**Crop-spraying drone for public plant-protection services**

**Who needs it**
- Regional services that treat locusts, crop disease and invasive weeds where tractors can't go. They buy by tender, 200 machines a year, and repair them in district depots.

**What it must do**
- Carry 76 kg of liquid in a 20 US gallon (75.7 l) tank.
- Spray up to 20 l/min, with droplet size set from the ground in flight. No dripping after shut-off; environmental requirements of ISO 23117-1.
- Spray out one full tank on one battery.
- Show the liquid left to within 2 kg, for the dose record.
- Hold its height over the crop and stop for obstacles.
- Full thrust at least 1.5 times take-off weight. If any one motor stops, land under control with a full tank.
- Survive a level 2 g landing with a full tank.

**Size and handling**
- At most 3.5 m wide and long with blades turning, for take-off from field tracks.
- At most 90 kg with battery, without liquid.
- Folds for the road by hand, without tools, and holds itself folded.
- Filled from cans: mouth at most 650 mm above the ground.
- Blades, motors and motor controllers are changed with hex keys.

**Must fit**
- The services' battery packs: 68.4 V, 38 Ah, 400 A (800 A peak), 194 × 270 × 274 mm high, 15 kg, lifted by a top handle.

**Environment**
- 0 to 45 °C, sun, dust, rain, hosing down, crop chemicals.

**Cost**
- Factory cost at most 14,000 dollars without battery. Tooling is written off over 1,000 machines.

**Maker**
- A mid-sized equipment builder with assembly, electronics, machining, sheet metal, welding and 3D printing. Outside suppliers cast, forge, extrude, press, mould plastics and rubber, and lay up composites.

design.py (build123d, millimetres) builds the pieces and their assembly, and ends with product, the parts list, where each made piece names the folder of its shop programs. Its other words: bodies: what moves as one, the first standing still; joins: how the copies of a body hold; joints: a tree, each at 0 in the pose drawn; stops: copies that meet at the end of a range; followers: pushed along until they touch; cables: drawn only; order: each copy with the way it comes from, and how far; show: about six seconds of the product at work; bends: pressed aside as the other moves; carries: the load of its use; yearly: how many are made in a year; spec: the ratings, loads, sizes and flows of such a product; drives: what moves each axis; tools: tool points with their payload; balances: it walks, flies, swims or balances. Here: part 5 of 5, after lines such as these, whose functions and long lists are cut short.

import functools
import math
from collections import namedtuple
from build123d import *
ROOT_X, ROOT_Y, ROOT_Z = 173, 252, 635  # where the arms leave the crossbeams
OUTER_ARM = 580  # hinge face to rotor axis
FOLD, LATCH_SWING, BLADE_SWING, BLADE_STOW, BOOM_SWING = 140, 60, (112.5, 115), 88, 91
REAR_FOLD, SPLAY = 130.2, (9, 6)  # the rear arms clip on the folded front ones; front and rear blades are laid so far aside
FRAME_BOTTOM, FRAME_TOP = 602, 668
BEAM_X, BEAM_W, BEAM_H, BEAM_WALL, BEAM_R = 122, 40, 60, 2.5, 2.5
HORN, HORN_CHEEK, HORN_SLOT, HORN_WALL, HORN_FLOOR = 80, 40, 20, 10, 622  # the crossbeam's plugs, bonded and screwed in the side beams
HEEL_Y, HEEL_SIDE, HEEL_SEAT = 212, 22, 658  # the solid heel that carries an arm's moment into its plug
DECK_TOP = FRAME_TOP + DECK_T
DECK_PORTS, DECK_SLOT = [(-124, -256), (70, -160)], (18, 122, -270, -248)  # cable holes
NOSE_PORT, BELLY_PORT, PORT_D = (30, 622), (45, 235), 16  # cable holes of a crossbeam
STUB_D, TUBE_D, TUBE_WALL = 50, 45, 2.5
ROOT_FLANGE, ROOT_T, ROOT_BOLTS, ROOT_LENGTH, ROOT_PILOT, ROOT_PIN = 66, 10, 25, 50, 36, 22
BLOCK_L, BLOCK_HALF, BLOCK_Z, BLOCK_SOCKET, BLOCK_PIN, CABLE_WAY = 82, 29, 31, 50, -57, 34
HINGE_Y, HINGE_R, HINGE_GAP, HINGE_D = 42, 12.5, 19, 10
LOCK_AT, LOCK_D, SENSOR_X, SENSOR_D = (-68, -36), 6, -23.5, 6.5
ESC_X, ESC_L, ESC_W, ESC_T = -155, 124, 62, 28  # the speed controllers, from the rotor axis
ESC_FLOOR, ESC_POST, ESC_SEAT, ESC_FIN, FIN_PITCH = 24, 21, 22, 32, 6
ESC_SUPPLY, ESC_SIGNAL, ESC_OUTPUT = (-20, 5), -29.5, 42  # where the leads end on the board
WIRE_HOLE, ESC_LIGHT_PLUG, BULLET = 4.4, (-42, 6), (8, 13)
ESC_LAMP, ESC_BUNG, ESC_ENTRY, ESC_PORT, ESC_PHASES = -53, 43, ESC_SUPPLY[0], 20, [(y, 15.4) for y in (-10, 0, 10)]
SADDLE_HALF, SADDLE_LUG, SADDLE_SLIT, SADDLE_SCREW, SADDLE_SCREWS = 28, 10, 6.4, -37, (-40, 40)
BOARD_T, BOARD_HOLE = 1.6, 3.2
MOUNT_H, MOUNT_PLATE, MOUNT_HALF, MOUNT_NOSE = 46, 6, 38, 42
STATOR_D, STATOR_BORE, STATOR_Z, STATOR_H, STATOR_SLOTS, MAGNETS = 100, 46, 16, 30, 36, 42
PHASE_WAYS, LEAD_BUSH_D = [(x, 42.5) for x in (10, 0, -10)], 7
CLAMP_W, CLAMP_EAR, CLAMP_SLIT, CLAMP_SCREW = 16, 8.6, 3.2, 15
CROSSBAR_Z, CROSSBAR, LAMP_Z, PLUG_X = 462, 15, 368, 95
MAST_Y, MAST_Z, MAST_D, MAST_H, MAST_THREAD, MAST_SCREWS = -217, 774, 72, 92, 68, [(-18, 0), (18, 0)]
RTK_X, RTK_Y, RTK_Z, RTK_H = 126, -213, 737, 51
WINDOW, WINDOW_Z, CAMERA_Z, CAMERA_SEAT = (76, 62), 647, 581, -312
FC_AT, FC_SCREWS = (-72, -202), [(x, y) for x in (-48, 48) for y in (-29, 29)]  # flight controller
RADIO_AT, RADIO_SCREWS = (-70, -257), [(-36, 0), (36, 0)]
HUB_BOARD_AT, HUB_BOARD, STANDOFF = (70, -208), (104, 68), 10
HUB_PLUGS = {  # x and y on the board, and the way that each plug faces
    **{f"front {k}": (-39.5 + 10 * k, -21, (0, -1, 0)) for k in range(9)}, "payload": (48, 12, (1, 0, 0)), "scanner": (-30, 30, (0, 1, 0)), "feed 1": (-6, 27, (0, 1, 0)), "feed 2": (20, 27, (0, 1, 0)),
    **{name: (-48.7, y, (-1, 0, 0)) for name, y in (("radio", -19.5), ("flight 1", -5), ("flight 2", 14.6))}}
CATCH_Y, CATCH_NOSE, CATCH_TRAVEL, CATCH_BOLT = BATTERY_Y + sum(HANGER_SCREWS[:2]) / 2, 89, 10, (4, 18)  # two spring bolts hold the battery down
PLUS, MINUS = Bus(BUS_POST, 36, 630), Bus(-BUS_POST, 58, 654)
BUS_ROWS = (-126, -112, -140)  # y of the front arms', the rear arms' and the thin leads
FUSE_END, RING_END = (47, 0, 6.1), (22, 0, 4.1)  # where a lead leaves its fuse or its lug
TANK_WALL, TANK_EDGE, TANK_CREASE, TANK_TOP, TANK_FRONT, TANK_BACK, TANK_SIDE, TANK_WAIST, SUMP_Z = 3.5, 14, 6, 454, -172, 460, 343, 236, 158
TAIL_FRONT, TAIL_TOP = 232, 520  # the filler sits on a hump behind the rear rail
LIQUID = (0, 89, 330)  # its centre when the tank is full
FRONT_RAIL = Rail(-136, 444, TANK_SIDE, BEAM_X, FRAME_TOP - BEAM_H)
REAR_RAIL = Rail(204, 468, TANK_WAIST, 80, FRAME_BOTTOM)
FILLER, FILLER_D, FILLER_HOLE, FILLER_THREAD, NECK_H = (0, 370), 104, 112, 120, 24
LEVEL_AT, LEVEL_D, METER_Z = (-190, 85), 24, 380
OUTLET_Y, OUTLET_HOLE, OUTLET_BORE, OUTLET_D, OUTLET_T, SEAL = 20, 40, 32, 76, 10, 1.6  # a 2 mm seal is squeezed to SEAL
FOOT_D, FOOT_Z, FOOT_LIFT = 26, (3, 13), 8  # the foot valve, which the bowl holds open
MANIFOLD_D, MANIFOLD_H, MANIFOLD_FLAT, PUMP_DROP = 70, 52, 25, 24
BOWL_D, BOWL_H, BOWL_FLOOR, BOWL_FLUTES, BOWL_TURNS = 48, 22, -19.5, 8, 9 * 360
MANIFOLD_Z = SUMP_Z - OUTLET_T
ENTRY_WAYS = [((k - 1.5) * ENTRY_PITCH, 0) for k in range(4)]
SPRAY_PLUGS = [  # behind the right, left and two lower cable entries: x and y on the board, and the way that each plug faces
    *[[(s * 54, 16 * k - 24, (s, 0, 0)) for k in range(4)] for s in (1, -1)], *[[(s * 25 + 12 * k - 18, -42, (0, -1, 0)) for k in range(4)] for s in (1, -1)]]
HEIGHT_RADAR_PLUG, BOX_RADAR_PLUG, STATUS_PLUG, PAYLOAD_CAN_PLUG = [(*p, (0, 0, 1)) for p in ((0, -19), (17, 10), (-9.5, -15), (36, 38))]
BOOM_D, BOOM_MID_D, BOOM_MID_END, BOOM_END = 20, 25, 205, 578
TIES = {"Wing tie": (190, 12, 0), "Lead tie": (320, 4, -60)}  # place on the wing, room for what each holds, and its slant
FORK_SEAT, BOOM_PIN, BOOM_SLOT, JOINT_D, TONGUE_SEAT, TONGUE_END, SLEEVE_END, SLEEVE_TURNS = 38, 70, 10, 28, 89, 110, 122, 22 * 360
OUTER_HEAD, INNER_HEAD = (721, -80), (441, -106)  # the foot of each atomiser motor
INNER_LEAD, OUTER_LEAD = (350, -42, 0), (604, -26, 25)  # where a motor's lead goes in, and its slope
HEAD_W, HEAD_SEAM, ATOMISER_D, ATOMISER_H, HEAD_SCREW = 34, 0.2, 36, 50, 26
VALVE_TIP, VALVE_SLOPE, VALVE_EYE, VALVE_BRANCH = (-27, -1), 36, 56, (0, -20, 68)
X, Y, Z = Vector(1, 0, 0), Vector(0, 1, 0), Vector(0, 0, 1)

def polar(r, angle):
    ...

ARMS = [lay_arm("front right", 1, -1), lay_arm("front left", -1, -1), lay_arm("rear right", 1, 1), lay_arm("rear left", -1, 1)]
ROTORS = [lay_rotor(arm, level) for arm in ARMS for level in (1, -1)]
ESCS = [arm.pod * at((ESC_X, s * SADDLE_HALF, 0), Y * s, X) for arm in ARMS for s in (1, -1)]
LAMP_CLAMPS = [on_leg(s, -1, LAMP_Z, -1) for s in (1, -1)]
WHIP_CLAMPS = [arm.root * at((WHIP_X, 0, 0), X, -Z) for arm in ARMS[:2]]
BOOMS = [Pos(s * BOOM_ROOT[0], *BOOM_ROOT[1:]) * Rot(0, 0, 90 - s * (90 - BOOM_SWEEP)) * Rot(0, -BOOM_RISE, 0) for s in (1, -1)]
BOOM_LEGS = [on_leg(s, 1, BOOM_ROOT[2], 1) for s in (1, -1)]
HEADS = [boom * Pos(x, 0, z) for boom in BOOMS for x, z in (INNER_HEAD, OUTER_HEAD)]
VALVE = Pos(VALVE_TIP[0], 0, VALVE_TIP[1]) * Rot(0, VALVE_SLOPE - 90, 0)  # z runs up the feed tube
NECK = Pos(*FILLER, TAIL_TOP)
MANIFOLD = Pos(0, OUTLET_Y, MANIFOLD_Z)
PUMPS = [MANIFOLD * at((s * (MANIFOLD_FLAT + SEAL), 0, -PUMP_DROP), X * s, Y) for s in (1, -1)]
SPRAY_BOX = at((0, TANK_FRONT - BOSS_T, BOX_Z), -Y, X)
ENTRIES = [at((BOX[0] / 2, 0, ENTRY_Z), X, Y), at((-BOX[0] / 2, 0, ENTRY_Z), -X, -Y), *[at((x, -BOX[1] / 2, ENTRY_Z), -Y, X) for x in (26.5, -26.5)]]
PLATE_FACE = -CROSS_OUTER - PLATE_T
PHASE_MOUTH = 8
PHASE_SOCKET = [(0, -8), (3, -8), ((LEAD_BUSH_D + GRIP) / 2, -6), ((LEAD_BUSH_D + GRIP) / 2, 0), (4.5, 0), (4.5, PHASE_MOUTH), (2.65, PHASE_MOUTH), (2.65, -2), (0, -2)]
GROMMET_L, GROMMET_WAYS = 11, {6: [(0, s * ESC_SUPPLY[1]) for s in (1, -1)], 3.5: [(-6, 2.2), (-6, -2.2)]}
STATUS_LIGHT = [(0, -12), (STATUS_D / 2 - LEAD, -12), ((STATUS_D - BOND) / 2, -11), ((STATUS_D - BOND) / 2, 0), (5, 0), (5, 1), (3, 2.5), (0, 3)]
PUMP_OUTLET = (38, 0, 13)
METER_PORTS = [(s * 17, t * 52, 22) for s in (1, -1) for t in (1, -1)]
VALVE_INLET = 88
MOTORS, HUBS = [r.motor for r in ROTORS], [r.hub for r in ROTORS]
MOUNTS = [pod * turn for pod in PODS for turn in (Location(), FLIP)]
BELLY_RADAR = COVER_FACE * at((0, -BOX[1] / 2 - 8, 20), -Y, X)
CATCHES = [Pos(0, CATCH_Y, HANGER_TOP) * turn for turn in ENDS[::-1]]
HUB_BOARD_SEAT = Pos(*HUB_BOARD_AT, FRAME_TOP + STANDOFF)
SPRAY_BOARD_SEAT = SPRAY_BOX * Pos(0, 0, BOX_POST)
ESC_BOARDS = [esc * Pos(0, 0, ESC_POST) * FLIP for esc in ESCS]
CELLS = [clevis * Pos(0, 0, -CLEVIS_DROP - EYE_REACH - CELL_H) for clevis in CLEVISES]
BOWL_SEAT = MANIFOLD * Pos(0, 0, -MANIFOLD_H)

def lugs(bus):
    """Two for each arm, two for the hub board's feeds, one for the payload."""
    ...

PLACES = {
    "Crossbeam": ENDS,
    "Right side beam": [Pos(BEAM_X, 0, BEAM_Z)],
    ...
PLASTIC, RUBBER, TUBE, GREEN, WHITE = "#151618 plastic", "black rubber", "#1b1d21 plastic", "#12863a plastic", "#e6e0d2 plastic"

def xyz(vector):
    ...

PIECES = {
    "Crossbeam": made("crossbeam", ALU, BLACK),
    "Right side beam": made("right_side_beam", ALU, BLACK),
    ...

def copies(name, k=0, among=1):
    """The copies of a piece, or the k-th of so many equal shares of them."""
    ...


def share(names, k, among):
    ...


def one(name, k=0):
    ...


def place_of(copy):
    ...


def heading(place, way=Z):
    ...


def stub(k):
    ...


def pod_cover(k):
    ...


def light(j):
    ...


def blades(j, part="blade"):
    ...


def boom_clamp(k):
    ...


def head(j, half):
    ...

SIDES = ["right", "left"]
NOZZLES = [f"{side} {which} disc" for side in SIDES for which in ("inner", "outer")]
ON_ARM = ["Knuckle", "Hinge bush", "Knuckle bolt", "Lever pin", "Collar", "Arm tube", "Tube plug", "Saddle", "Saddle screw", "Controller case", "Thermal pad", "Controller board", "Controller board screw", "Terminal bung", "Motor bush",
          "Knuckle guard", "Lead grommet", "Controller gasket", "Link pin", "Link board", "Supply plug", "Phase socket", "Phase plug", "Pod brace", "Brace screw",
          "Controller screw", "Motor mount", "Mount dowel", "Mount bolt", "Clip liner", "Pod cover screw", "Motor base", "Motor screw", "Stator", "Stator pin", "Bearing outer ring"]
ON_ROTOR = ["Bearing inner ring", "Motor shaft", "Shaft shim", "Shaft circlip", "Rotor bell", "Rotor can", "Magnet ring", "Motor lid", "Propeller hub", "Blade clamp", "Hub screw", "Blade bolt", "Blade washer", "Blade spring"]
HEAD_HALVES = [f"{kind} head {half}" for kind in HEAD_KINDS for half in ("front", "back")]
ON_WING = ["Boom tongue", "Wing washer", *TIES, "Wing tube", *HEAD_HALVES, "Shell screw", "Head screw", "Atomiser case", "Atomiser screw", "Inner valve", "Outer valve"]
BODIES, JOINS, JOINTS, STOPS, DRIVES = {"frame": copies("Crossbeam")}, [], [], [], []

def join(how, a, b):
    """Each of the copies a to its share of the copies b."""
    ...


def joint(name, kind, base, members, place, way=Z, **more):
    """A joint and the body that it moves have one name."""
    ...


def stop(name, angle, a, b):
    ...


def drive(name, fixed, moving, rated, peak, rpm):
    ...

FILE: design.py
def stowed(arms):
    """Hubs across their arms; blades laid back along them, aside from the next arm's pod."""
    pose = {}
    for rotor in (r for r in ROTORS if r.arm in arms):
        pose[f"{rotor.name} rotor"] = rotor.sense * ((270 - rotor.turn - rotor.arm.sx * SPLAY[rotor.arm.sy > 0]) % 360 - 180)
        pose |= {f"{rotor.name} blade 1": BLADE_STOW, f"{rotor.name} blade 2": -BLADE_STOW}
    return pose


for k, arm in enumerate(ARMS):
    fold, latch, lock = (f"{arm.name} {what}" for what in ("arm", "latch", "lock pin"))
    lever, knuckle, hinge_block = one("Latch lever", k), one("Knuckle", k), one("Hinge block", k)
    joint(lock, "slide", "frame", [one("Lock pin", k)], PLACES["Lock pin"][k], range=[0, 75], loose=True)
    joint(fold, "hinge", "frame", [*share(ON_ARM, k, 4), pod_cover(k), light(2 * k), light(2 * k + 1)], arm.folding * Pos(0, HINGE_Y, 0), range=[0, FOLD],
          after={lock: 75, latch: LATCH_SWING, **stowed([a for a in ARMS if a.sx == arm.sx])}, holds_by=[lever, one("Keeper", k)])
    joint(latch, "hinge", fold, [lever], PLACES["Latch lever"][k], range=[0, LATCH_SWING], after={lock: 75}, holds_by=[one("Lock pin", k), lever])
    for angle in (0, FOLD):
        stop(fold, angle, knuckle, hinge_block)
    stop(latch, 0, lever, hinge_block)
    stop(latch, LATCH_SWING, lever, knuckle)
    for ring_ in (one("Arm root", k), one("Ferrule", k), hinge_block):
        join("glue", ring_, stub(k))
    join("press", one("Stub pin", 2 * k), one("Arm root", k))
    join("press", one("Stub pin", 2 * k + 1), hinge_block)
    join("press", one("Mount dowel", k), one("Motor mount", 2 * k))
    join("glue", one("Clip liner", k), pod_cover(k))

for j, rotor in enumerate(ROTORS):
    name = f"{rotor.name} rotor"
    joint(name, "hinge", f"{rotor.arm.name} arm", share(ON_ROTOR, j, 8), rotor.arm.pod * Pos((rotor.arm.pod.inverse() * rotor.hub).position), Z * rotor.sense)
    drive(name, one("Stator", j), one("Magnet ring", j), 17, 28, 2500)
    join("glue", light(j), one("Controller case", j))
    for i, blade in enumerate(blades(j)):
        pivot = f"{rotor.name} blade {i + 1}"
        lag, lead = BLADE_SWING[:: rotor.sense]
        core, bush = blades(j, "core")[i], one("Blade bush", 2 * j + i)
        join("overmould", core, bush)
        join("overmould", blade, core)
        join("overmould", blade, bush)
        joint(pivot, "hinge", name, [blade, core, bush], rotor.blades[i], range=[-lag, lead], holds_by=[one("Blade washer", 4 * j + i), blade])
        for angle in (-lag, lead):
            stop(pivot, angle, blade, one("Propeller hub", j))

for k, side in enumerate(SIDES):
    wing, sleeve, pump = f"{side} wing", f"{side} sleeve", f"{side} pump"
    fork, tongue = one("Boom fork", k), one("Boom tongue", k)
    joint(wing, "hinge", "frame", share(ON_WING, k, 2), BOOMS[k] * Pos(BOOM_PIN, 0, 0), Z if k else -Z, range=[-BOOM_SWING, BOOM_SWING], after={sleeve: SLEEVE_TURNS}, holds_by=[one("Wing washer", 2 * k), fork])
    joint(sleeve, "screw", wing, [one("Boom sleeve", k)], BOOMS[k], X, pitch=2, range=[0, SLEEVE_TURNS], comes_out=True)
    for angle in (-BOOM_SWING, BOOM_SWING):
        stop(wing, angle, tongue, fork)
    joint(pump, "hinge", "frame", [one("Pump impeller", k)], PUMPS[k])
    drive(pump, one("Pump body", k), one("Pump impeller", k), 0.11, 0.2, 9000)
    join("glue", fork, boom_clamp(k))
    join("glue", boom_clamp(k), "Middle tube")
    for strap in copies("Boom strap", k, 2):
        join("clamp", strap, one("Skid", k))

for j, name in enumerate(NOZZLES):
    joint(name, "hinge", f"{SIDES[j // 2]} wing", share(["Atomiser rotor", "Spray disc", "Disc screw"], j, 4), HEADS[j])
    drive(name, one("Atomiser case", j), one("Atomiser rotor", j), 0.1, 0.15, 10000)
    for half in ("front", "back"):
        join("snap", one("Outer valve" if j % 2 else "Inner valve", j // 2), head(j, half))

for k, side in enumerate(SIDES):
    catch, pair = f"{side} catch", [one("Catch bolt", k), one("Catch body", k)]
    joint(catch, "slide", "frame", pair[:1], CATCHES[k], X, range=[0, CATCH_TRAVEL], holds_by=pair)
    for travel in (0, CATCH_TRAVEL):
        stop(catch, travel, *pair)
joint("battery", "slide", "frame", ["Battery-1"], PLACES["Battery"][0], range=[0, 260], comes_out=True, after={f"{side} catch": CATCH_TRAVEL for side in SIDES}, holds_by=["Catch bolt-1", "Battery-1"])
stop("battery", 0, "Battery-1", "Battery hanger-1")
joint("filter bowl", "screw", "frame", share(["Filter bowl", "Bowl seal", "Strainer"], 0, 1), BOWL_SEAT, -Z, pitch=1.5, range=[0, BOWL_TURNS], comes_out=True)
joint("foot valve", "slide", "frame", ["Poppet-1"], MANIFOLD, range=[-FOOT_LIFT, 1])
for lift in (-FOOT_LIFT, 1):
    stop("foot valve", lift, "Poppet-1", "Foot valve seat-1")
joint("tank cap", "screw", "frame", share(["Tank cap", "Cap seal", "Tank vent"], 0, 1), NECK, pitch=3, range=[0, 2400], comes_out=True)

for how, pairs in {
    "glue": [("Lock sensor", "Hinge block"), ("Knuckle", "Arm tube"), ("Collar", "Arm tube"), ("Magnet ring", "Rotor can"), ("Boom tongue", "Wing tube"), ("Thermal pad", "Controller case"),
             ("Stator", "Motor base"), ("Box gasket", "Spray box"), ("Crossbeam", "Right side beam"), ("Crossbeam", "Left side beam"), ("Hood gasket", "Front deck"), ("Socket gasket", "Front deck"),
             ("Controller gasket", "Controller case"), ("Wing washer", "Boom tongue"), ("Status light", "Spray box cover")],
    "solder": [("Link pin", "Controller board"), ("Link pin", "Link board"), ("Supply plug", "Controller board")],
    "tie": [(tie, "Wing tube") for tie in TIES],
    "rests": [("Filler basket", "Filler neck")],
    "press": [("Standoff", "Front deck"), *[(one("Port bush", k), one("Crossbeam", k // 4) if k < 8 else "Front deck") for k in range(10)], ("Deck guard", "Front deck"),
              ("Beam guard-1", "Right side beam"), ("Beam guard-2", "Left side beam"), ("Tube plug", "Arm tube"), ("Radar bush", "Spray box cover"),
              ("Hinge pin", "Hinge block"), ("Hinge bush", "Knuckle"), ("Lever pin", "Knuckle"), ("Terminal bung", "Controller case"), ("Stator pin", "Motor base"),
              ("Bearing outer ring", "Motor base"), ("Bearing inner ring", "Motor shaft"), ("Motor shaft", "Rotor bell"), ("Rotor can", "Rotor bell"), ("Tank insert", "Tank boss"), ("Outlet insert", "Tank outlet"), ("Level seal", "Tank"),
              ("Level sensor", "Level seal"), ("Phase socket", "Controller case"), ("Phase plug", "Phase socket"), ("Lead grommet", "Saddle"), ("Block guard", "Hinge block"), ("Knuckle guard", "Knuckle"), ("Motor bush", "Motor base"),
              ("Tank vent", "Tank cap"), ("Cap seal", "Tank cap"), ("Cable entry", "Spray box"), ("Breather", "Spray box cover"), ("Boom pin", "Boom fork")],
    "snap": [("Hinge circlip", "Hinge pin"), ("Shaft circlip", "Motor shaft")],
    "weld": [("Tank boss", "Tank"), ("Filler neck", "Tank"), ("Tank outlet", "Tank")],
    "crimp": [(one("Rivet nut", k), "Left side beam" if k > 3 else "Right side beam") for k in range(8)],
    "clamp": [("Saddle", "Arm tube"), ("Motor mount", "Arm tube"), ("Whip clamp", "Front stub"), ("Skid foot", "Skid"), ("Foot saddle", "Skid"), *[(half, "Wing tube") for half in HEAD_HALVES], ("Payload plug", "Crossbar"),
              *[(one("Leg clamp", k), one("Skid", k % 2)) for k in range(4)]],
}.items():
    for pair in pairs:
        join(how, *pair)


# ---------------------------------------------------------------- order of assembly


def first(copy):
    return [{"put": [copy]}]


def put(members, travel, way=Z):
    """Each copy comes along an axis of its own; those that come the same way make one step."""
    steps = {}
    for copy in copies(members) if isinstance(members, str) else members:
        steps.setdefault(tuple(heading(place_of(copy), way)), []).append(copy)
    return [{"put": same, "from": list(out), "travel": travel} for out, same in steps.items()]


def unit(name, steps, travel, way=Z, place=Location()):
    return [{"group": name, "steps": steps}, {"put": [f"@{name}"], "from": heading(place, way), "travel": travel}]


def rail_steps(end, k):
    steps = [*first(one(f"{end} rail")), *put(f"{end} post", 30, -Z), *put(copies("Post screw", k, 2), 40), *put(f"{end} link", 35), *put(copies("Clevis screw", k, 6), 45)]
    for i in (2 * k, 2 * k + 1):
        cell = [*first(one("Load cell", i)), *[step for n in (2 * i, 2 * i + 1) for step in unit(f"rod end {n + 1}", [*first(one("Rod end", n)), *put([one("Jam nut", n)], 25, -Z)], 25, Z, PLACES["Rod end"][n])]]
        steps += unit(f"load cell {i + 1}", cell, 35)
    return [*steps, *put(copies("Clevis screw", k + 2, 6), 45), *put(copies("Clevis", k, 2), 35), *put(copies("Clevis screw", k + 4, 6), 45)]


def skid_steps(k):
    return [*first(one("Skid", k)), *put([one("Leg clamp", k + 2)], 280, -Z), *put([one("Leg clamp", k)], 190, Z if k else -Z),
            *put(copies("Leg socket", k, 2), 70), *put(copies("Leg bolt", k, 2), 55), *put(copies("Leg nut", k, 2), 20),
            *put(copies("Skid foot", k, 2), 20, X), *put(copies("Foot saddle", k, 2), 20, -X), *put(copies("Foot screw", k, 2), 55)]


def motor_steps(j):
    """The lower bearing goes in last: until then its bore lets a sleeve back the upper one's inner ring while the shaft is pressed in."""
    name, motor = ROTORS[j].name, MOTORS[j]
    lower, upper = [put([one("Bearing outer ring", 2 * j + i), one("Bearing inner ring", 2 * j + i)], 25, way)[0] for i, way in enumerate((-Z, Z))]
    bell = [*first(one("Rotor bell", j)), *put([one("Motor shaft", j)], 70), *put([one("Rotor can", j)], 20, -Z), *put([one("Magnet ring", j)], 45, -Z)]
    return [*first(one("Motor base", j)), *put(copies("Motor bush", j, 8), 20), upper, *put([one("Stator pin", j)], 20), *put([one("Stator", j)], 50), *unit(f"{name} bell", bell, 60, Z, motor),
            lower, *put([one("Shaft shim", j)], 15), *put([one("Shaft circlip", j)], 15), *put([one("Motor mount", j)], 15, -Z), *put(copies("Motor screw", j, 8), 50)]

def controller_steps(j):
    boards = [*first(one("Controller board", j)), *put(share(["Link pin", "Supply plug"], j, 8), 15), *put([one("Link board", j)], 15)]
    return [*first(one("Controller case", j)), *put([one("Thermal pad", j)], 30, -Z), *unit(f"{ROTORS[j].name} boards", boards, 30, Z, ESC_BOARDS[j]), *put(copies("Controller board screw", j, 8), 30),
            *put(copies("Phase socket", j, 8), 15), *put([light(j), one("Terminal bung", j)], 15), *put([one("Controller gasket", j)], 10, -Z)]


def outer_arm_steps(k):
    steps = [*first(one("Arm tube", k)), *put([one("Collar", k)], 70, -Z), *put([one("Knuckle", k)], 55, -X), *put([one("Knuckle bolt", k)], 95), *put(copies("Hinge bush", k, 4), 30), *put([one("Knuckle guard", k)], 20),
             *put([one("Saddle", k)], 190, X), *put(copies("Saddle screw", k, 4), 25), *put(copies("Lead grommet", k, 4), 20), *put([one("Tube plug", k)], 15), *put([one("Mount dowel", k)], 15)]
    for j in (2 * k, 2 * k + 1):
        steps += [*unit(f"{ROTORS[j].name} controller", controller_steps(j), 20, Z, ESCS[j]), *put(copies("Controller screw", j, 8), 40)]
        steps += unit(f"{ROTORS[j].name} motor", motor_steps(j), 45, Z, MOTORS[j])
    return [*steps, *put(copies("Mount bolt", k, 4), 30), *put(copies("Pod brace", k, 4), 15, -Z), *put(copies("Brace screw", k, 4), 20), *put(copies("Phase plug", k, 4), 15),
            *put([pod_cover(k)], 40, X), *put(copies("Pod cover screw", k, 4), 30), *put([one("Clip liner", k)], 20)]


def propeller_steps(j):
    washers = copies("Blade washer", j, 8)
    return [*first(one("Propeller hub", j)), *put(washers[:2], 20),
            *[step for i, blade in enumerate(blades(j)) for step in unit(f"{ROTORS[j].name} blade {i + 1}", [*first(one("Blade bush", 2 * j + i)), *put([blades(j, "core")[i]], 20), *put([blade], 20)], 30, Z, HUBS[j])],
            *put(washers[2:], 15), *put(copies("Blade spring", j, 8), 15), *put([one("Blade clamp", j)], 15), *put(copies("Blade bolt", j, 8), 45)]


def head_steps(j):
    return [*first(head(j, "back")), *put([head(j, "front")], 10, -Y), *put(copies("Shell screw", j, 4), 30)]


def deck_steps():
    return [*first("Front deck-1"), *put("Standoff", 20, -Z), *put(copies("Port bush")[8:], 15), *put("Deck guard", 15), *put(["Socket gasket-1", "Hood gasket-1"], 15), *put("Battery socket", 45), *put("Socket screw", 35),
            *put("Minus bar", 35, -Z), *put(["Bus screw-1"], 25), *put("Plus bar", 15, -Z), *put(["Bus screw-2"], 25),
            *put("Flight controller", 15), *put("Radio", 15), *put("Avionics screw", 35), *put("Hub board", 15), *put("Hub board screw", 15)]


def from_below(members):
    """In under the front crossbeam, and up."""
    return [{"put": members, "path": [[0, 0, -120], [0, -260, 0]]}]


def lead_steps():
    """With the deck in place the leads come out of the side beams, and their lugs are screwed on from below."""
    rings, fuses = copies("Ring lug"), [*copies("Motor fuse"), *copies("Feed fuse"), *copies("Payload fuse")]
    return [step for k, ends in enumerate((rings, fuses)) for step in (*put(ends[::2], 60, -Z), *put(ends[1::2], 60), *from_below(copies("Lug screw", k, 2)))]


ORDER = [
    *first("Crossbeam-1"), *put(["Right side beam-1", "Left side beam-1"], HORN + 15, Y), *put(["Crossbeam-2"], HORN + 15, Y), *put("Beam screw", 25), *put("Rivet nut", 20), *put(copies("Port bush")[:8], 15), *put("Beam guard", 15),
    *unit("tank", [*first("Tank-1"), *put("Tank boss", 20), *put("Tank insert", 25), *put("Filler neck", 20), *put("Tank outlet", 15), *put("Outlet insert", 15), *put("Level seal", 15), *put("Level sensor", 250), *put("Rail washer", 15),
                   *unit("front hanger", [*rail_steps("Front", 0), *put(["Right stay-1", "Left stay-1"], 15), *put("Stay screw", 20)], 130), *unit("rear hanger", rail_steps("Rear", 1), 130), *put("Tank bolt", 40), *put("Rail screw", 45)], 60, -Z),
    *put("Front cell screw", 80), *put("Rear cell screw", 85),
    *unit("right skid", skid_steps(0), 330, X), *unit("left skid", skid_steps(1), 330, -X), *put("Leg screw", 90), *put("Heel screw", 90),
    *put("Crossbar", 30), *put("Crossbar screw", 45), *put("Payload plug", 30, Y), *put(["Lamp-1", "Lamp bracket-1"], 40, -Y), *put(["Lamp-2", "Lamp bracket-2"], 40, -Y), *put("Lamp screw", 40),
    *put("Arm root", 15), *put("Root screw", 60), *put([stub(k) for k in range(4)], 60, X), *put("Whip clamp", 170), *put("Ferrule", 120), *put("Hinge block", 65, X), *put("Stub pin", 70),
    *put("Keeper", 80), *put("Keeper nut", 15), *put("Lock sensor", 35), *put("Block guard", 20), *put("Whip antenna", 20, -Y), *put("Whip screw", 30),
    *[step for k, arm in enumerate(ARMS) for step in unit(f"{arm.name} outer arm", outer_arm_steps(k), 45, X, arm.hinge)],
    *put("Hinge pin", 80), *put("Hinge circlip", 15), *put("Latch lever", 30, -Y), *put("Lever pin", 75), *put("Lock pin", 80),
    *put("Battery hanger", 220), *put("Hanger screw", 25), *[step for k in range(2) for step in put(share(["Catch body", "Catch bolt"], k, 2), 15)], *put("Catch screw", 30),
    *unit("avionics deck", deck_steps(), 70), *put("Rear deck", 15), *put("Deck screw", 40), *put("Battery guide", 45), *put("Guide screw", 30), *lead_steps(), *from_below(["Bus cover-1"]), *put("Bus cover screw", 70),
    *unit("hood", [*first("Hood-1"), *put("Mast seal", 15), *put("Scanning radar", 15), *put("Mast screw", 120), *put("Radome", 100), *put("Antenna seal", 15), *put("RTK antenna", 25), *put("Antenna nut", 75)], 60),
    *put("Corner screw", 25), *put("Hood screw", 15), *put("Sensor plate", 20), *put("Plate screw", 20), *put("Nose radar", 20), *put("Radar screw", 20),
    *unit("nose", [*first("Nose-1"), *put("Camera", 55), *put("Camera nut", 40)], 110, -Y), *put("Nose screw", 70),
    *unit("manifold", [*first("Manifold-1"), *put("Outlet seal", 30), *put(["Foot valve seat-1", "Poppet-1"], 95), *unit("bowl", [*first("Filter bowl-1"), *put("Bowl seal", 20), *put("Strainer", 40)], 80, -Z)], 40, -Z),
    *put("Manifold screw", 70),
    *[step for k, side in enumerate(SIDES) for step in unit(f"{side} pump", [{"put": share(["Pump body", "Pump impeller"], k, 2)}, *put([one("Pump seal", k)], 20)], 25, Z, PUMPS[k])],
    *put("Flow meter", 20), *put("Spray box", 30), *put("Boss washer", 60), *put("Boss screw", 60), *put("Spray board", 30), *put("Box radar", 20), *put("Spray board screw", 35), *put("Cable entry", 30, Y), *put("Box gasket", 35),
    *unit("box cover", [*first("Spray box cover-1"), *put("Breather", 15), *put("Status light", 20), *put("Radar bush", 10), *put("Height radar", 15), *put("Height radar screw", 25)], 40, -Y), *put("Box screw", 60),
    *unit("boom", [*first("Middle tube-1"), *put([boom_clamp(0)], 50, X), *put([boom_clamp(1)], 50, -X), *put("Boom fork", 40)], 35, Y, BOOM_LEGS[0]), *put("Boom strap", 20, -Y), *put("Strap screw", 60),
    *[step for k, side in enumerate(SIDES) for step in unit(f"{side} tongue", [*first(one("Boom tongue", k)), *put(copies("Wing washer", k, 2), 15)], 40, X, BOOMS[k])], *put("Boom pin", 40), *put("Wing tube", 35, X), *put("Boom sleeve", 560),
    *[step for j, name in enumerate(NOZZLES) for step in unit(f"{name} head", head_steps(j), 55 if j % 2 else 240, X, HEADS[j])], *put("Head screw", 30),
    *[step for j in range(4) for step in put(share(["Atomiser case", "Atomiser rotor"], j, 4), 60, -Z)], *put("Atomiser screw", 20), *put("Inner valve", 25, -X), *put("Outer valve", 25, -X), *put("Spray disc", 15, -Z), *put("Disc screw", 25),
    {"put": share(TIES, 0, 1), "in_place": "tied"},
    *put("Motor lid", 15), *[step for j, rotor in enumerate(ROTORS) for step in unit(f"{rotor.name} propeller", propeller_steps(j), 30, Z, HUBS[j])], *put("Hub screw", 55),
    *put("Filler basket", 110), *unit("cap", [*first("Tank cap-1"), *put("Cap seal", 30, -Z), *put("Tank vent", 15)], 35),
    {"put": ["Battery-1"], "from": [0, 0, 1], "travel": 260, "aside": {one("Catch bolt", k): xyz(X * s * CATCH_TRAVEL) for k, s in enumerate((1, -1))}},
]

# ---------------------------------------------------------------- cables and hoses where they run inside

RED, HOSE = "red rubber", "#9a9c98 plastic"
CABLES = []


def way(points, place=Location(), body="frame", sx=1, sy=1):
    """Points (x, y, z) or (x, y, z, dx, dy, dz) about a place, mirrored by sx and sy."""
    flip = lambda v: Vector(sx * v[0], sy * v[1], v[2])
    return [(body, (place * Pos(flip(p))).position, Vector(heading(place, flip(p[3:]))) if p[3:] else None) for p in points]


def back(points):
    return [(body, p, d and -d) for body, p, d in reversed(points)]


def cable(d, finish, *ways):
    """A point without a direction takes the one between its neighbours."""
    points = [p for part in ways for p in part]
    through = []
    for i, (body, p, direction) in enumerate(points):
        before, after = p - points[max(i - 1, 0)][1], points[min(i + 1, len(points) - 1)][1] - p
        direction = direction or sum((chord.normalized() / chord.length for chord in (before, after) if chord.length), Vector())
        through.append([body, xyz(p), xyz(direction.normalized())])
    CABLES.append({"d": d, "finish": finish, "through": through})


def into_the_root(arm, y, z):
    return way([(-24, y, z, 1, 0, 0), (ROOT_LENGTH, y, z, 1, 0, 0)], arm.root)


def up_the_arm(arm, y, z, end):
    """From the crossbeam through stub and hinge, in one lane beside the cross pins. Three loose coils in the tube pay out the 100 mm that folding takes.
    The second controller is turned over, so its pair then takes half a twist."""
    start, lead = math.degrees(math.atan2(z, y)), COIL_PITCH / (2 * math.pi * COIL_R)
    coils = [(COIL_X + COIL_PITCH * k / 4, *polar(COIL_R, start + 90 * k), lead, *polar(1, start + 90 * k + 90)) for k in range(1, 12)]
    twist = [((end + COIL_END) / 2, y + 0.8 * z, 0), (end, y, -z, 1, 0, 0)] if y < 0 else [(end, y, z, 1, 0, 0)]
    tube = [(6 - OUTER_ARM, y, z, 1, 0, 0), (COIL_X - 12, y, z, 1, 0, 0), *coils, (COIL_END, y, z, 1, 0, 0), *twist]
    return [*into_the_root(arm, y, z), *way([(-6, y, z, 1, 0, 0)], arm.hinge), *way(tube, arm.pod, f"{arm.name} arm")]


def hub_plug(name, lead=8, d=3):
    x, y, out = HUB_PLUGS[name]
    mouth = Vector(x, y, BOARD_T + d / 2)
    return way([(*(mouth + Vector(out) * lead), *-Vector(out)), (*mouth, *-Vector(out))], HUB_BOARD_SEAT)


def to_hub(k):
    """Up through the deck's slot to one of the hub board's front plugs."""
    x = HUB_BOARD_AT[0] + HUB_PLUGS[f"front {k}"][0]
    return [*way([(x, -262, 668, 0, 0, 1)]), *hub_plug(f"front {k}", 19)]


def across_the_frame(arm, lane, k):
    """A signal lead from a side beam's rear end, or from a front arm's root, to the k-th front plug."""
    x = HUB_BOARD_AT[0] + HUB_PLUGS[f"front {k}"][0]
    y, z = -226 - 3.4 * (k % 4), 640 + 3.4 * (k // 4)
    start = way([(lane, 200, 659, 0, -1, 0), (lane, -196, 659, 0, -1, 0)], sx=arm.sx) if arm.sy > 0 else []
    cross = [(-75, y, z, 1, 0, 0), (x - 26, y, z, 1, 0, 0)] if arm.sx < 0 else []
    return [*start, *way([*cross, (x, -247, 650, 0, -1, 0.3)]), *to_hub(k)]


def from_bus(pole, k):
    """Out of the k-th fuse on the plus bar, or lug on the minus bar."""
    bus, end = (PLUS, FUSE_END) if pole > 0 else (MINUS, RING_END)
    return way([(*end, 1, 0, 0)], lugs(bus)[k])


def into_controller(j, k):
    """Through one of the grommet's small ways to the signal plug."""
    x, y = GROMMET_WAYS[3.5][k]
    return way([(ESC_ENTRY + x, y, -GROMMET_L, 0, 0, 1), (ESC_ENTRY + x, y, 1, 0, 0, 1), (ESC_SIGNAL, 1.6 * y, ESC_POST - BOARD_T - 3, 0, 0, 1)], ESCS[j], f"{ARMS[j // 2].name} arm")


POLES, BEAM_LANES = ((1, RED), (-1, RUBBER)), {1: (635, 626), -1: (651, 644)}  # heights of the inner and the outer lane
LANE_Y, LANE_Z = 7.5, 5
COIL_X, COIL_R, COIL_PITCH = -530, 14, 80
COIL_END = COIL_X + 3 * COIL_PITCH + 12
for k, arm in enumerate(ARMS):
    body, port = f"{arm.name} arm", ESC_X + ESC_ENTRY
    for j, s in ((2 * k, 1), (2 * k + 1, -1)):
        inner = s == arm.sx * arm.sy
        lane = BEAM_X - (7.5 if inner else -1.5)
        for pole, finish in POLES:
            y, z = BUS_ROWS[arm.sy > 0], BEAM_LANES[pole][not inner]
            beam = [(98, y, z, 1, 0, 0), (lane, y + arm.sy * (lane - 98), z, 0, arm.sy, 0), (lane, arm.sy * (HEEL_Y - 8), z, 0, arm.sy, 0),
                    (BEAM_X + 18, arm.sy * (HEEL_Y + 8 + 7 * inner), (z + ROOT_Z + pole * LANE_Z) / 2, 1, arm.sy * 0.3, 0)]
            plug = [(ESC_ENTRY, -pole * ESC_SUPPLY[1], z, 0, 0, 1) for z in (-GROMMET_L, ESC_POST - BOARD_T - BULLET[1])]
            cable(6, finish, from_bus(pole, 2 * k + (not inner)), way(beam, sx=arm.sx), up_the_arm(arm, s * LANE_Y, pole * LANE_Z, port - 26), way(plug, ESCS[j], body))
        plug = (ESC_LIGHT_PLUG[0], -ESC_LIGHT_PLUG[1], ESC_POST - BOARD_T - 3, 0, 0, 1)
        cable(1.5, RUBBER, way([(ESC_LAMP, 0, ESC_T - 1.5, 0, 0, -1), (ESC_LAMP, -1, 14), (-48, -3, 8), plug], ESCS[j], body))
        for (x, y), (level_, height) in zip(PHASE_WAYS, ESC_PHASES):
            side = SADDLE_HALF + height
            leg = [(x, y, MOUNT_H + STATOR_Z - 4, 0, 0, -1), (x, y, 38, 0, 0, -1), (x - 26 + (level_ - 10) / 4, side, level_, -1, 0, 0), (ESC_X + ESC_L / 2 + PHASE_MOUTH + BULLET[1], side, level_, -1, 0, 0)]
            cable(5, RUBBER, way(leg, MOUNTS[j], body))
            cable(4, "tin", way([(ESC_L / 2 + PHASE_SOCKET[0][1], level_, height, -1, 0, 0), (ESC_OUTPUT, level_, ESC_POST - BOARD_T, -1, 0, 1)], ESCS[j], body))
    cable(3, RUBBER, back(across_the_frame(arm, BEAM_X - 10.5, 4 * (arm.sx > 0) + 2 * (arm.sy > 0))), up_the_arm(arm, LANE_Y, 0, port - 22), into_controller(2 * k, 1))
    cable(2, RUBBER, back(into_controller(2 * k, 0)), into_controller(2 * k + 1, 1))
    sensor = way([(SENSOR_X - 26, -12, 0, 1, 0, 0), (SENSOR_X - 7, -10, 0, 1, 0, 0), (SENSOR_X, 12 - BLOCK_HALF, 0, 0, -1, 0)], arm.folding)
    cable(2, RUBBER, back(across_the_frame(arm, BEAM_X - 6.5, 4 * (arm.sx > 0) + 2 * (arm.sy > 0) + 1)), into_the_root(arm, -12 * arm.side, 0), sensor)

# Under the hood
for pole, finish in POLES:
    for n in range(2):
        start, (port_x, port_y), (x, y, _) = from_bus(pole, 8 + n), DECK_PORTS[1], HUB_PLUGS[f"feed {n + 1}"]
        z, port_x, port_y = start[0][1].Z, port_x + 6 * n - 3, port_y + 2.5 * pole
        tray = [(-92, -147, z, 0, -1, 0), (-82, -154, z, 1, 0, 0), (20, port_y, 640 + 4 * n, 1, 0, 0), (port_x, port_y, FRAME_TOP - 2, 0, 0, 1), (port_x, port_y, DECK_TOP + 2, 0, 0, 1)]
        cable(2.5, finish, start, way(tray), way([(x + 2.5 * pole, y + 9, BOARD_T + 3, 0, -1, 0), (x + 2.5 * pole, y, BOARD_T + 3, 0, -1, 0)], HUB_BOARD_SEAT))
for k, y in ((1, 0), (2, 16)):
    cable(4, RUBBER, way([(48, y, 12, 1, 0, 0)], PLACES["Flight controller"][0]), hub_plug(f"flight {k}", d=4))
cable(3, RUBBER, way([(30, 6, 10, 1, 0, 0), (46, 8, 11)], PLACES["Radio"][0]), hub_plug("radio"))
cable(3, RUBBER, way([(0, MAST_Y, MAST_Z, 0, 0, -1), (0, MAST_Y, 752, 0, 0, -1), (22, -160, 715), (44, -156, 694, 0, 0, -1)]), hub_plug("scanner", 11))
for s in (1, -1):
    stud = way([(RTK_X, RTK_Y, RTK_Z, 0, 0, -1), (RTK_X, RTK_Y, RTK_Z - 16, 0, 0, -1), (RTK_X - 14, RTK_Y, 709, -1, 0, 0)], sx=s)
    cable(2, RUBBER, stud, way([(-4 - 4 * s, FC_AT[1] - 16, 700, 0, 0, -1), (FC_AT[0] + 48, FC_AT[1] - 16 + 2 * s, DECK_TOP + 12, -1, 0, 0)]))
    whip = way([(STUB_D / 2 + CLAMP_SCREW + 13, 0, -7, 0, 0, -1), (58, 0, -40)], WHIP_CLAMPS[s < 0])
    belly = way([(120, -258, 578), (BELLY_PORT[0] + 20, -BELLY_PORT[1] - 6, 584), (BELLY_PORT[0] + 1, -BELLY_PORT[1] - 5, 604, 0, 0, 1), (BELLY_PORT[0], -BELLY_PORT[1] - 8, 628)], sx=s)
    radio = [(0, -252, 656, -1, 0, 0)] * (s > 0) + [(-104, -254 + 2 * s, 654, -1, 0, 0), (DECK_PORTS[0][0], DECK_PORTS[0][1] + 3 * s, 672, 0, 0, 1), (-113, RADIO_AT[1] + 5 * s, 683, 1, 0, 0), (RADIO_AT[0] - 30, RADIO_AT[1] + 5 * s, 683, 1, 0, 0)]
    cable(2, RUBBER, whip, belly, way(radio))
cable(3, RUBBER, way([(NOSE_PORT[0], PLATE_FACE, NOSE_PORT[1], 0, 1, 0), (NOSE_PORT[0], -268, NOSE_PORT[1], 0, 1, 0), (70, -244, 624), (104, -246, 640)]), to_hub(8))
cable(3, RUBBER, way([(0, CAMERA_SEAT + 13, CAMERA_Z, 0, 1, 0), (-4, -281, 591, -0.4, 1, 0), (-36, -248, 588), (-BELLY_PORT[0], -BELLY_PORT[1] + 3, 604, 0, 0.2, 1), (-34, -236, 640), (0, -244, 650, 1, 0, 0), (23, -259, 668, 0, 0, 1),
                      (8, -262, 684, -1, 0, 0)]), way([(30, -6, 10, -1, 0, 0)], PLACES["Radio"][0]))


def entry(box_side, k):
    """In through one way of a cable entry."""
    x = ENTRY_WAYS[3 - k if box_side == 1 else k][0]
    return way([(x, 0, 17, 0, 0, -1), (x, 0, -5, 0, 0, -1)], SPRAY_BOX * ENTRIES[box_side])


def into_box(box_side, k):
    """On to the plug of the spray board that faces that way."""
    x, y, out = SPRAY_PLUGS[box_side][k]
    return [*entry(box_side, k), *way([(x, y, BOARD_T + 3.2, *-Vector(out))], SPRAY_BOARD_SEAT)]


# The payload's supply and CAN line, and the sensors and lamps that the spray board serves
PLUG = PLACES["Payload plug"][0]
for y, d, finish, start in (
        (2, 3, RUBBER, [*back(hub_plug("payload", 14)), *way([(141, -214, 688, 0, -1, 0), (130, -248, 688), (114, -259, 668, -0.3, 0, -1), (96, -250, 630)])]),
        *[(-2 * pole - 2, 3.5, finish, [*from_bus(pole, 10), *way([(98, -137, z, 1, 0, 0), (lane, -154, z, 0, -1, 0), (lane, -192, z, 0, -1, 0), (96, -228, 630)])])
          for (pole, finish), lane, z in zip(POLES, (BEAM_X - 7.5, BEAM_X + 1.5), (642, 652))]):
    port = [(58, -233 + y, 626), (BELLY_PORT[0] - 2, y + 2 - BELLY_PORT[1], 604, 0, 0, -1), (58, -250 + y, 545)]
    cable(d, finish, start, way(port), way([(-12 + 1.5 * y, CROSSBAR / 2 + 40, 2, 0, -1, 0), (-12 + 1.5 * y, CROSSBAR / 2 + 18, 2, 0, -1, 0)], PLUG))
cable(6, RUBBER, way([(14, CROSSBAR / 2 + 10, -9.5, 0, 0, -1)], PLUG), way([(118, -230, 446), (146, -208, 400), (156, -200, 354, 0, 0, -1)]), into_box(0, 3))
cable(2, RUBBER, entry(0, 3)[1:], way([(62, 36, 14, -1, 0, 0), (*PAYLOAD_CAN_PLUG[:2], BOARD_T + 2, 0, 0, -1)], SPRAY_BOARD_SEAT))
cable(1.5, RUBBER, way([(0, 0, STATUS_LIGHT[0][1], 0, 0, -1)], PLACES["Status light"][0]), way([(*STATUS_PLUG[:2], BOARD_T + 2, 0, 0, -1)], SPRAY_BOARD_SEAT))
for k, s in enumerate((1, -1)):
    lamp = way([(21, -28, 24, 1, 0, 0)], LAMP_CLAMPS[k], sx=s)
    cable(4, RUBBER, lamp, way([(164, -268, 328), (158, -214, 318)], sx=s), into_box(k, 2 if s > 0 else 1))
    cell = way([(BEAM_X, FRONT_RAIL.y - 8, CELLS[0].position.Z + 24, 0, -1, 0), (152, -180, 520), (171, -198, 440), (172, -200, 350), (164, -198, 313)], sx=s)
    cable(3, RUBBER, cell, into_box(k, 1 if s > 0 else 2))
    cell = way([(REAR_RAIL.link + 13, REAR_RAIL.y, CELLS[2].position.Z + 24, 1, 0, 0), (114, 176, 536), (112, 90, 468, 0, -1, -0.2), (118, -70, 460, 0, -1, 0), (154, -132, 461), (166, -186, 428), (178, -190, 340), (168, -196, 300)], sx=s)
    cable(3, RUBBER, cell, into_box(k, 0 if s > 0 else 3))
cable(3, RUBBER, way([(*LEVEL_AT, TANK_TOP + 14, 0, 0, 1), (-190, 50, 486), (-180, -70, 462, 0, -1, 0), (-176, -136, 462), (-156, -182, 420), (-152, -196, 354, 0, 0, -1)]), into_box(1, 0))
cable(3, RUBBER, way([(0, 0, 0, 0, 0, -1), (0, 0, -13, 0, 0, -1)], BELLY_RADAR), way([(0, -36, 29), (*HEIGHT_RADAR_PLUG[:2], BOARD_T + 2, 0, 0, -1)], SPRAY_BOARD_SEAT))
cable(3, RUBBER, way([(-35, 10, 9, -1, 0, 0)], PLACES["Box radar"][0]), way([(*BOX_RADAR_PLUG[:2], BOARD_T + 2, 0, 0, -1)], SPRAY_BOARD_SEAT))


def under_the_tank(x, end):
    """From the box's lower edge back along the belly, past the sump."""
    return [(x, -186, 208, 0, 0.5, -1), (x * 1.3, -128, 166), (end, -40, 146)]


# Pumps, flow meter, atomisers and hoses
cable(4, RUBBER, back(into_box(2, 0)), way([*under_the_tank(8, 30), (46, 10, 153), (50, 60, 151), (40, 200, 176), (44, 330, 244), (52, TANK_BACK + 16, 300), (50, TANK_BACK + 28, METER_Z - 20), (32, TANK_BACK + 28, METER_Z + 2, -1, 0, 0)]))
for k, s in enumerate((1, -1)):
    wing, boom = f"{SIDES[k]} wing", BOOMS[k]
    ways = (1, 2, 3) if s > 0 else (2, 1, 0)
    cable(5, RUBBER, back(into_box(2 + k, ways[0])), way([(20, -186, 206, 0, 0.5, -1), (30, -120, 150), (64, -56, 112), (90, OUTLET_Y - 21.5, MANIFOLD_Z - PUMP_DROP, 0, 1, 0)], sx=s))
    for n, (foot, lead, sag) in enumerate(((INNER_HEAD, INNER_LEAD, 105), (OUTER_HEAD, OUTER_LEAD, 150))):
        x = 32 + 12 * n
        belly = way([*under_the_tank(x, 96 + 12 * n), (130 + 8 * n, 120, 168), (160 + 8 * n, 290, 190), (186, 346 + 6 * n, 176 - 12 * n), (228 + 6 * n, 372, sag + 30), (274 + 6 * n, 384, 178 - 8 * n)], sx=s)
        loop = way([(72 + 18 * n, 3 * n, -28 - sag / 1.6 + 20 * n), (136, 5 - 10 * n, -46), (TIES["Wing tie"][0], 7.5 - 15 * n, -11, 1, 0, 0)], boom, wing)
        run = [(280, 4, -24)] if n == 0 else [(TIES["Lead tie"][0], *polar(BOOM_D / 2 + 2, TIES["Lead tie"][2] - 90), 1, 0, 0), (360, -21, -10), (410, -21, -12, 1, 0, 0), (500, -6, -32), (575, 0, -38)]
        slope = polar(1, lead[2])
        inside = [(lead[0], 0, lead[1], slope[0], 0, slope[1]), (lead[0] + 36 * slope[0], 0, lead[1] + 36 * slope[1], slope[0], 0, slope[1]), (foot[0] - 6, 0, foot[1] + ATOMISER_H, 1, 0, -0.5)]
        cable(4, RUBBER, back(into_box(2 + k, ways[1 + n])), belly, loop, way([*run, *inside], boom, wing))
    lower, upper = (PLACES["Flow meter"][0] * Pos(s * METER_PORTS[0][0], t * METER_PORTS[0][1], METER_PORTS[0][2]) for t in (1, -1))
    outlet = way([(*PUMP_OUTLET, 1, 0, 0), (PUMP_OUTLET[0] + 30, *PUMP_OUTLET[1:], 1, 0, 0)], PUMPS[k])
    cable(12, RUBBER, outlet, way([(30, 300, 160), (17, TANK_BACK - 4, 232)], sx=s), way([(0, 30, 0, 0, -1, 0), (0, 0, 0, 0, -1, 0)], lower))
    inlets = [head_ * VALVE for head_ in HEADS[2 * k : 2 * k + 2]]
    dip = way([(56, TANK_BACK + 31, METER_Z + 98, 1, 0, 0), (94, TANK_BACK + 31, METER_Z + 55, 0, 0, -1), (96, 430, 176), (160, 384, 58, 1, 0, 0), (262, 400, 128)], sx=s)
    cable(12, HOSE, way([(0, 0, 0, 0, -1, 0)], upper), dip, way([(140, 0, -34), (TIES["Wing tie"][0], 0, -16, 1, 0, 0), (280, 0, -30)], boom, wing), way([(0, 0, VALVE_INLET, 0, 0, -1)], inlets[0], wing))
    cable(10, RUBBER, way([(*VALVE_BRANCH, 0, -1, 0)], inlets[0], wing), way([(406, -60, -56, 1, 0, 0.3), (480, -36, -28), (550, -8, -34)], boom, wing), way([(0, 0, VALVE_INLET, 0, 0, -1)], inlets[1], wing))

FLIGHT = {f"{r.name} rotor": 1080 for r in ROTORS}
SPRAYING = {name: 2160 for name in [*NOZZLES, *(f"{side} pump" for side in SIDES)]}
PARKED = {name: angle + 2160 * name.endswith("rotor") for name, angle in stowed(ARMS).items()}
SHOW = [
    {"move": FLIGHT, "seconds": 1.2, "steady": True},
    {"light": True, "seconds": 0.2},
    {"move": {name: 2 * angle for name, angle in FLIGHT.items()} | SPRAYING, "seconds": 1.4, "steady": True},
    {"move": {name: angle for name, angle in PARKED.items() if name.endswith("rotor")}, "seconds": 0.4},
    {"move": {name: angle for name, angle in PARKED.items() if "blade" in name} | {f"{a.name} lock pin": 75 for a in ARMS} | {f"{side} sleeve": SLEEVE_TURNS for side in SIDES}, "seconds": 0.7},
    {"move": {f"{a.name} latch": LATCH_SWING for a in ARMS}, "seconds": 0.3},
    # one side is folded and clipped before the other, so that it stands steady with an empty tank
    *[{"move": {f"{arm.name} arm": angle}, "seconds": 0.5} for k in range(2) for arm, angle in ((ARMS[k], FOLD), (ARMS[k + 2], REAR_FOLD))],
    {"move": {f"{side} wing": BOOM_SWING - 1 for side in SIDES}, "seconds": 0.5},
]

product = {
    "name": "Crop-spraying drone", "yearly": 200, "pieces": PIECES, "bodies": BODIES, "joins": JOINS, "joints": JOINTS, "stops": STOPS, "drives": DRIVES, "balances": True,
    "followers": [{"joint": "foot valve", "between": ["Poppet-1", "Filter bowl-1"], "toward": -1}],
    "bends": [[one("Clip liner", k + 2), one("Arm tube", k)] for k in range(2)],
    "tools": [{"on": "Tank-1", "at": LIQUID, "payload_kg": 76}], "carries": [{"on": ["Tank-1"], "newtons": 750}],
    # 68.4 V, 300 A in a loaded hover and 700 A at full thrust: battery with switch, precharge and fuse -> socket -> bus bars. The battery's switch and the radio's stop command cut the drives.
    #   Every lead has its own fuse on the plus bar and a lug on the minus bar.
    #   Eight controllers, 80 A and 132 A peak, 100 A fuses, each on its own pair of 8 mm2 leads with bullet plugs, each with 2000 uF on its link board; three plugged phase leads to each stator.
    #   Two feeds to the hub board, 5 A fuses. The payload plug and spray board, 11 A and 17 A peak, 25 A fuse; they share no fuse with the flight electronics.
    # 12 V, five rails of 1 A from the hub board: the flight controller's two inputs, one from each feed; radio with camera; scanning radar; nose radar and four lock sensors.
    #   Each controller has its own throttle wire (PWM) from the flight controller, and the motors' CAN line, 250 kbit/s, as a second path; it makes its own 12 V for its gate drivers and light.
    #   The radars and the payload are on two other CAN lines, the payload's behind fusible resistors. The radio has a serial line; the camera's video and supply, and the antennas, have leads of their own.
    # 68.4 V from the spray board, a 4 A fuse for each: two pumps and four atomisers, each with its own driver, on leads with a speed signal.
    # 12 V, three rails of 1 A from the spray board: two lamps, box radar, height radar, flow meter. 5 V and 3.3 V, 0.2 A: the level probe, four load cells and the status light.
    "cables": CABLES, "order": ORDER, "show": SHOW,
    "spec": {
        "grams": 68000,
        "loads": [{"on": one("Motor mount", 2 * k), "newtons": 650, "way": [0, 0, 1]} for k in (0, 2)],  # full thrust of a rotor pair at 2500 rpm
        "volts": 68.4, "flows": [{"of": "water", "bar": 1, "in": [*FILLER, TAIL_TOP - 10], "out": xyz((pump * Pos(PUMP_OUTLET[0] - 3, *PUMP_OUTLET[1:])).position), "bore": 6} for pump in PUMPS],
    },
}
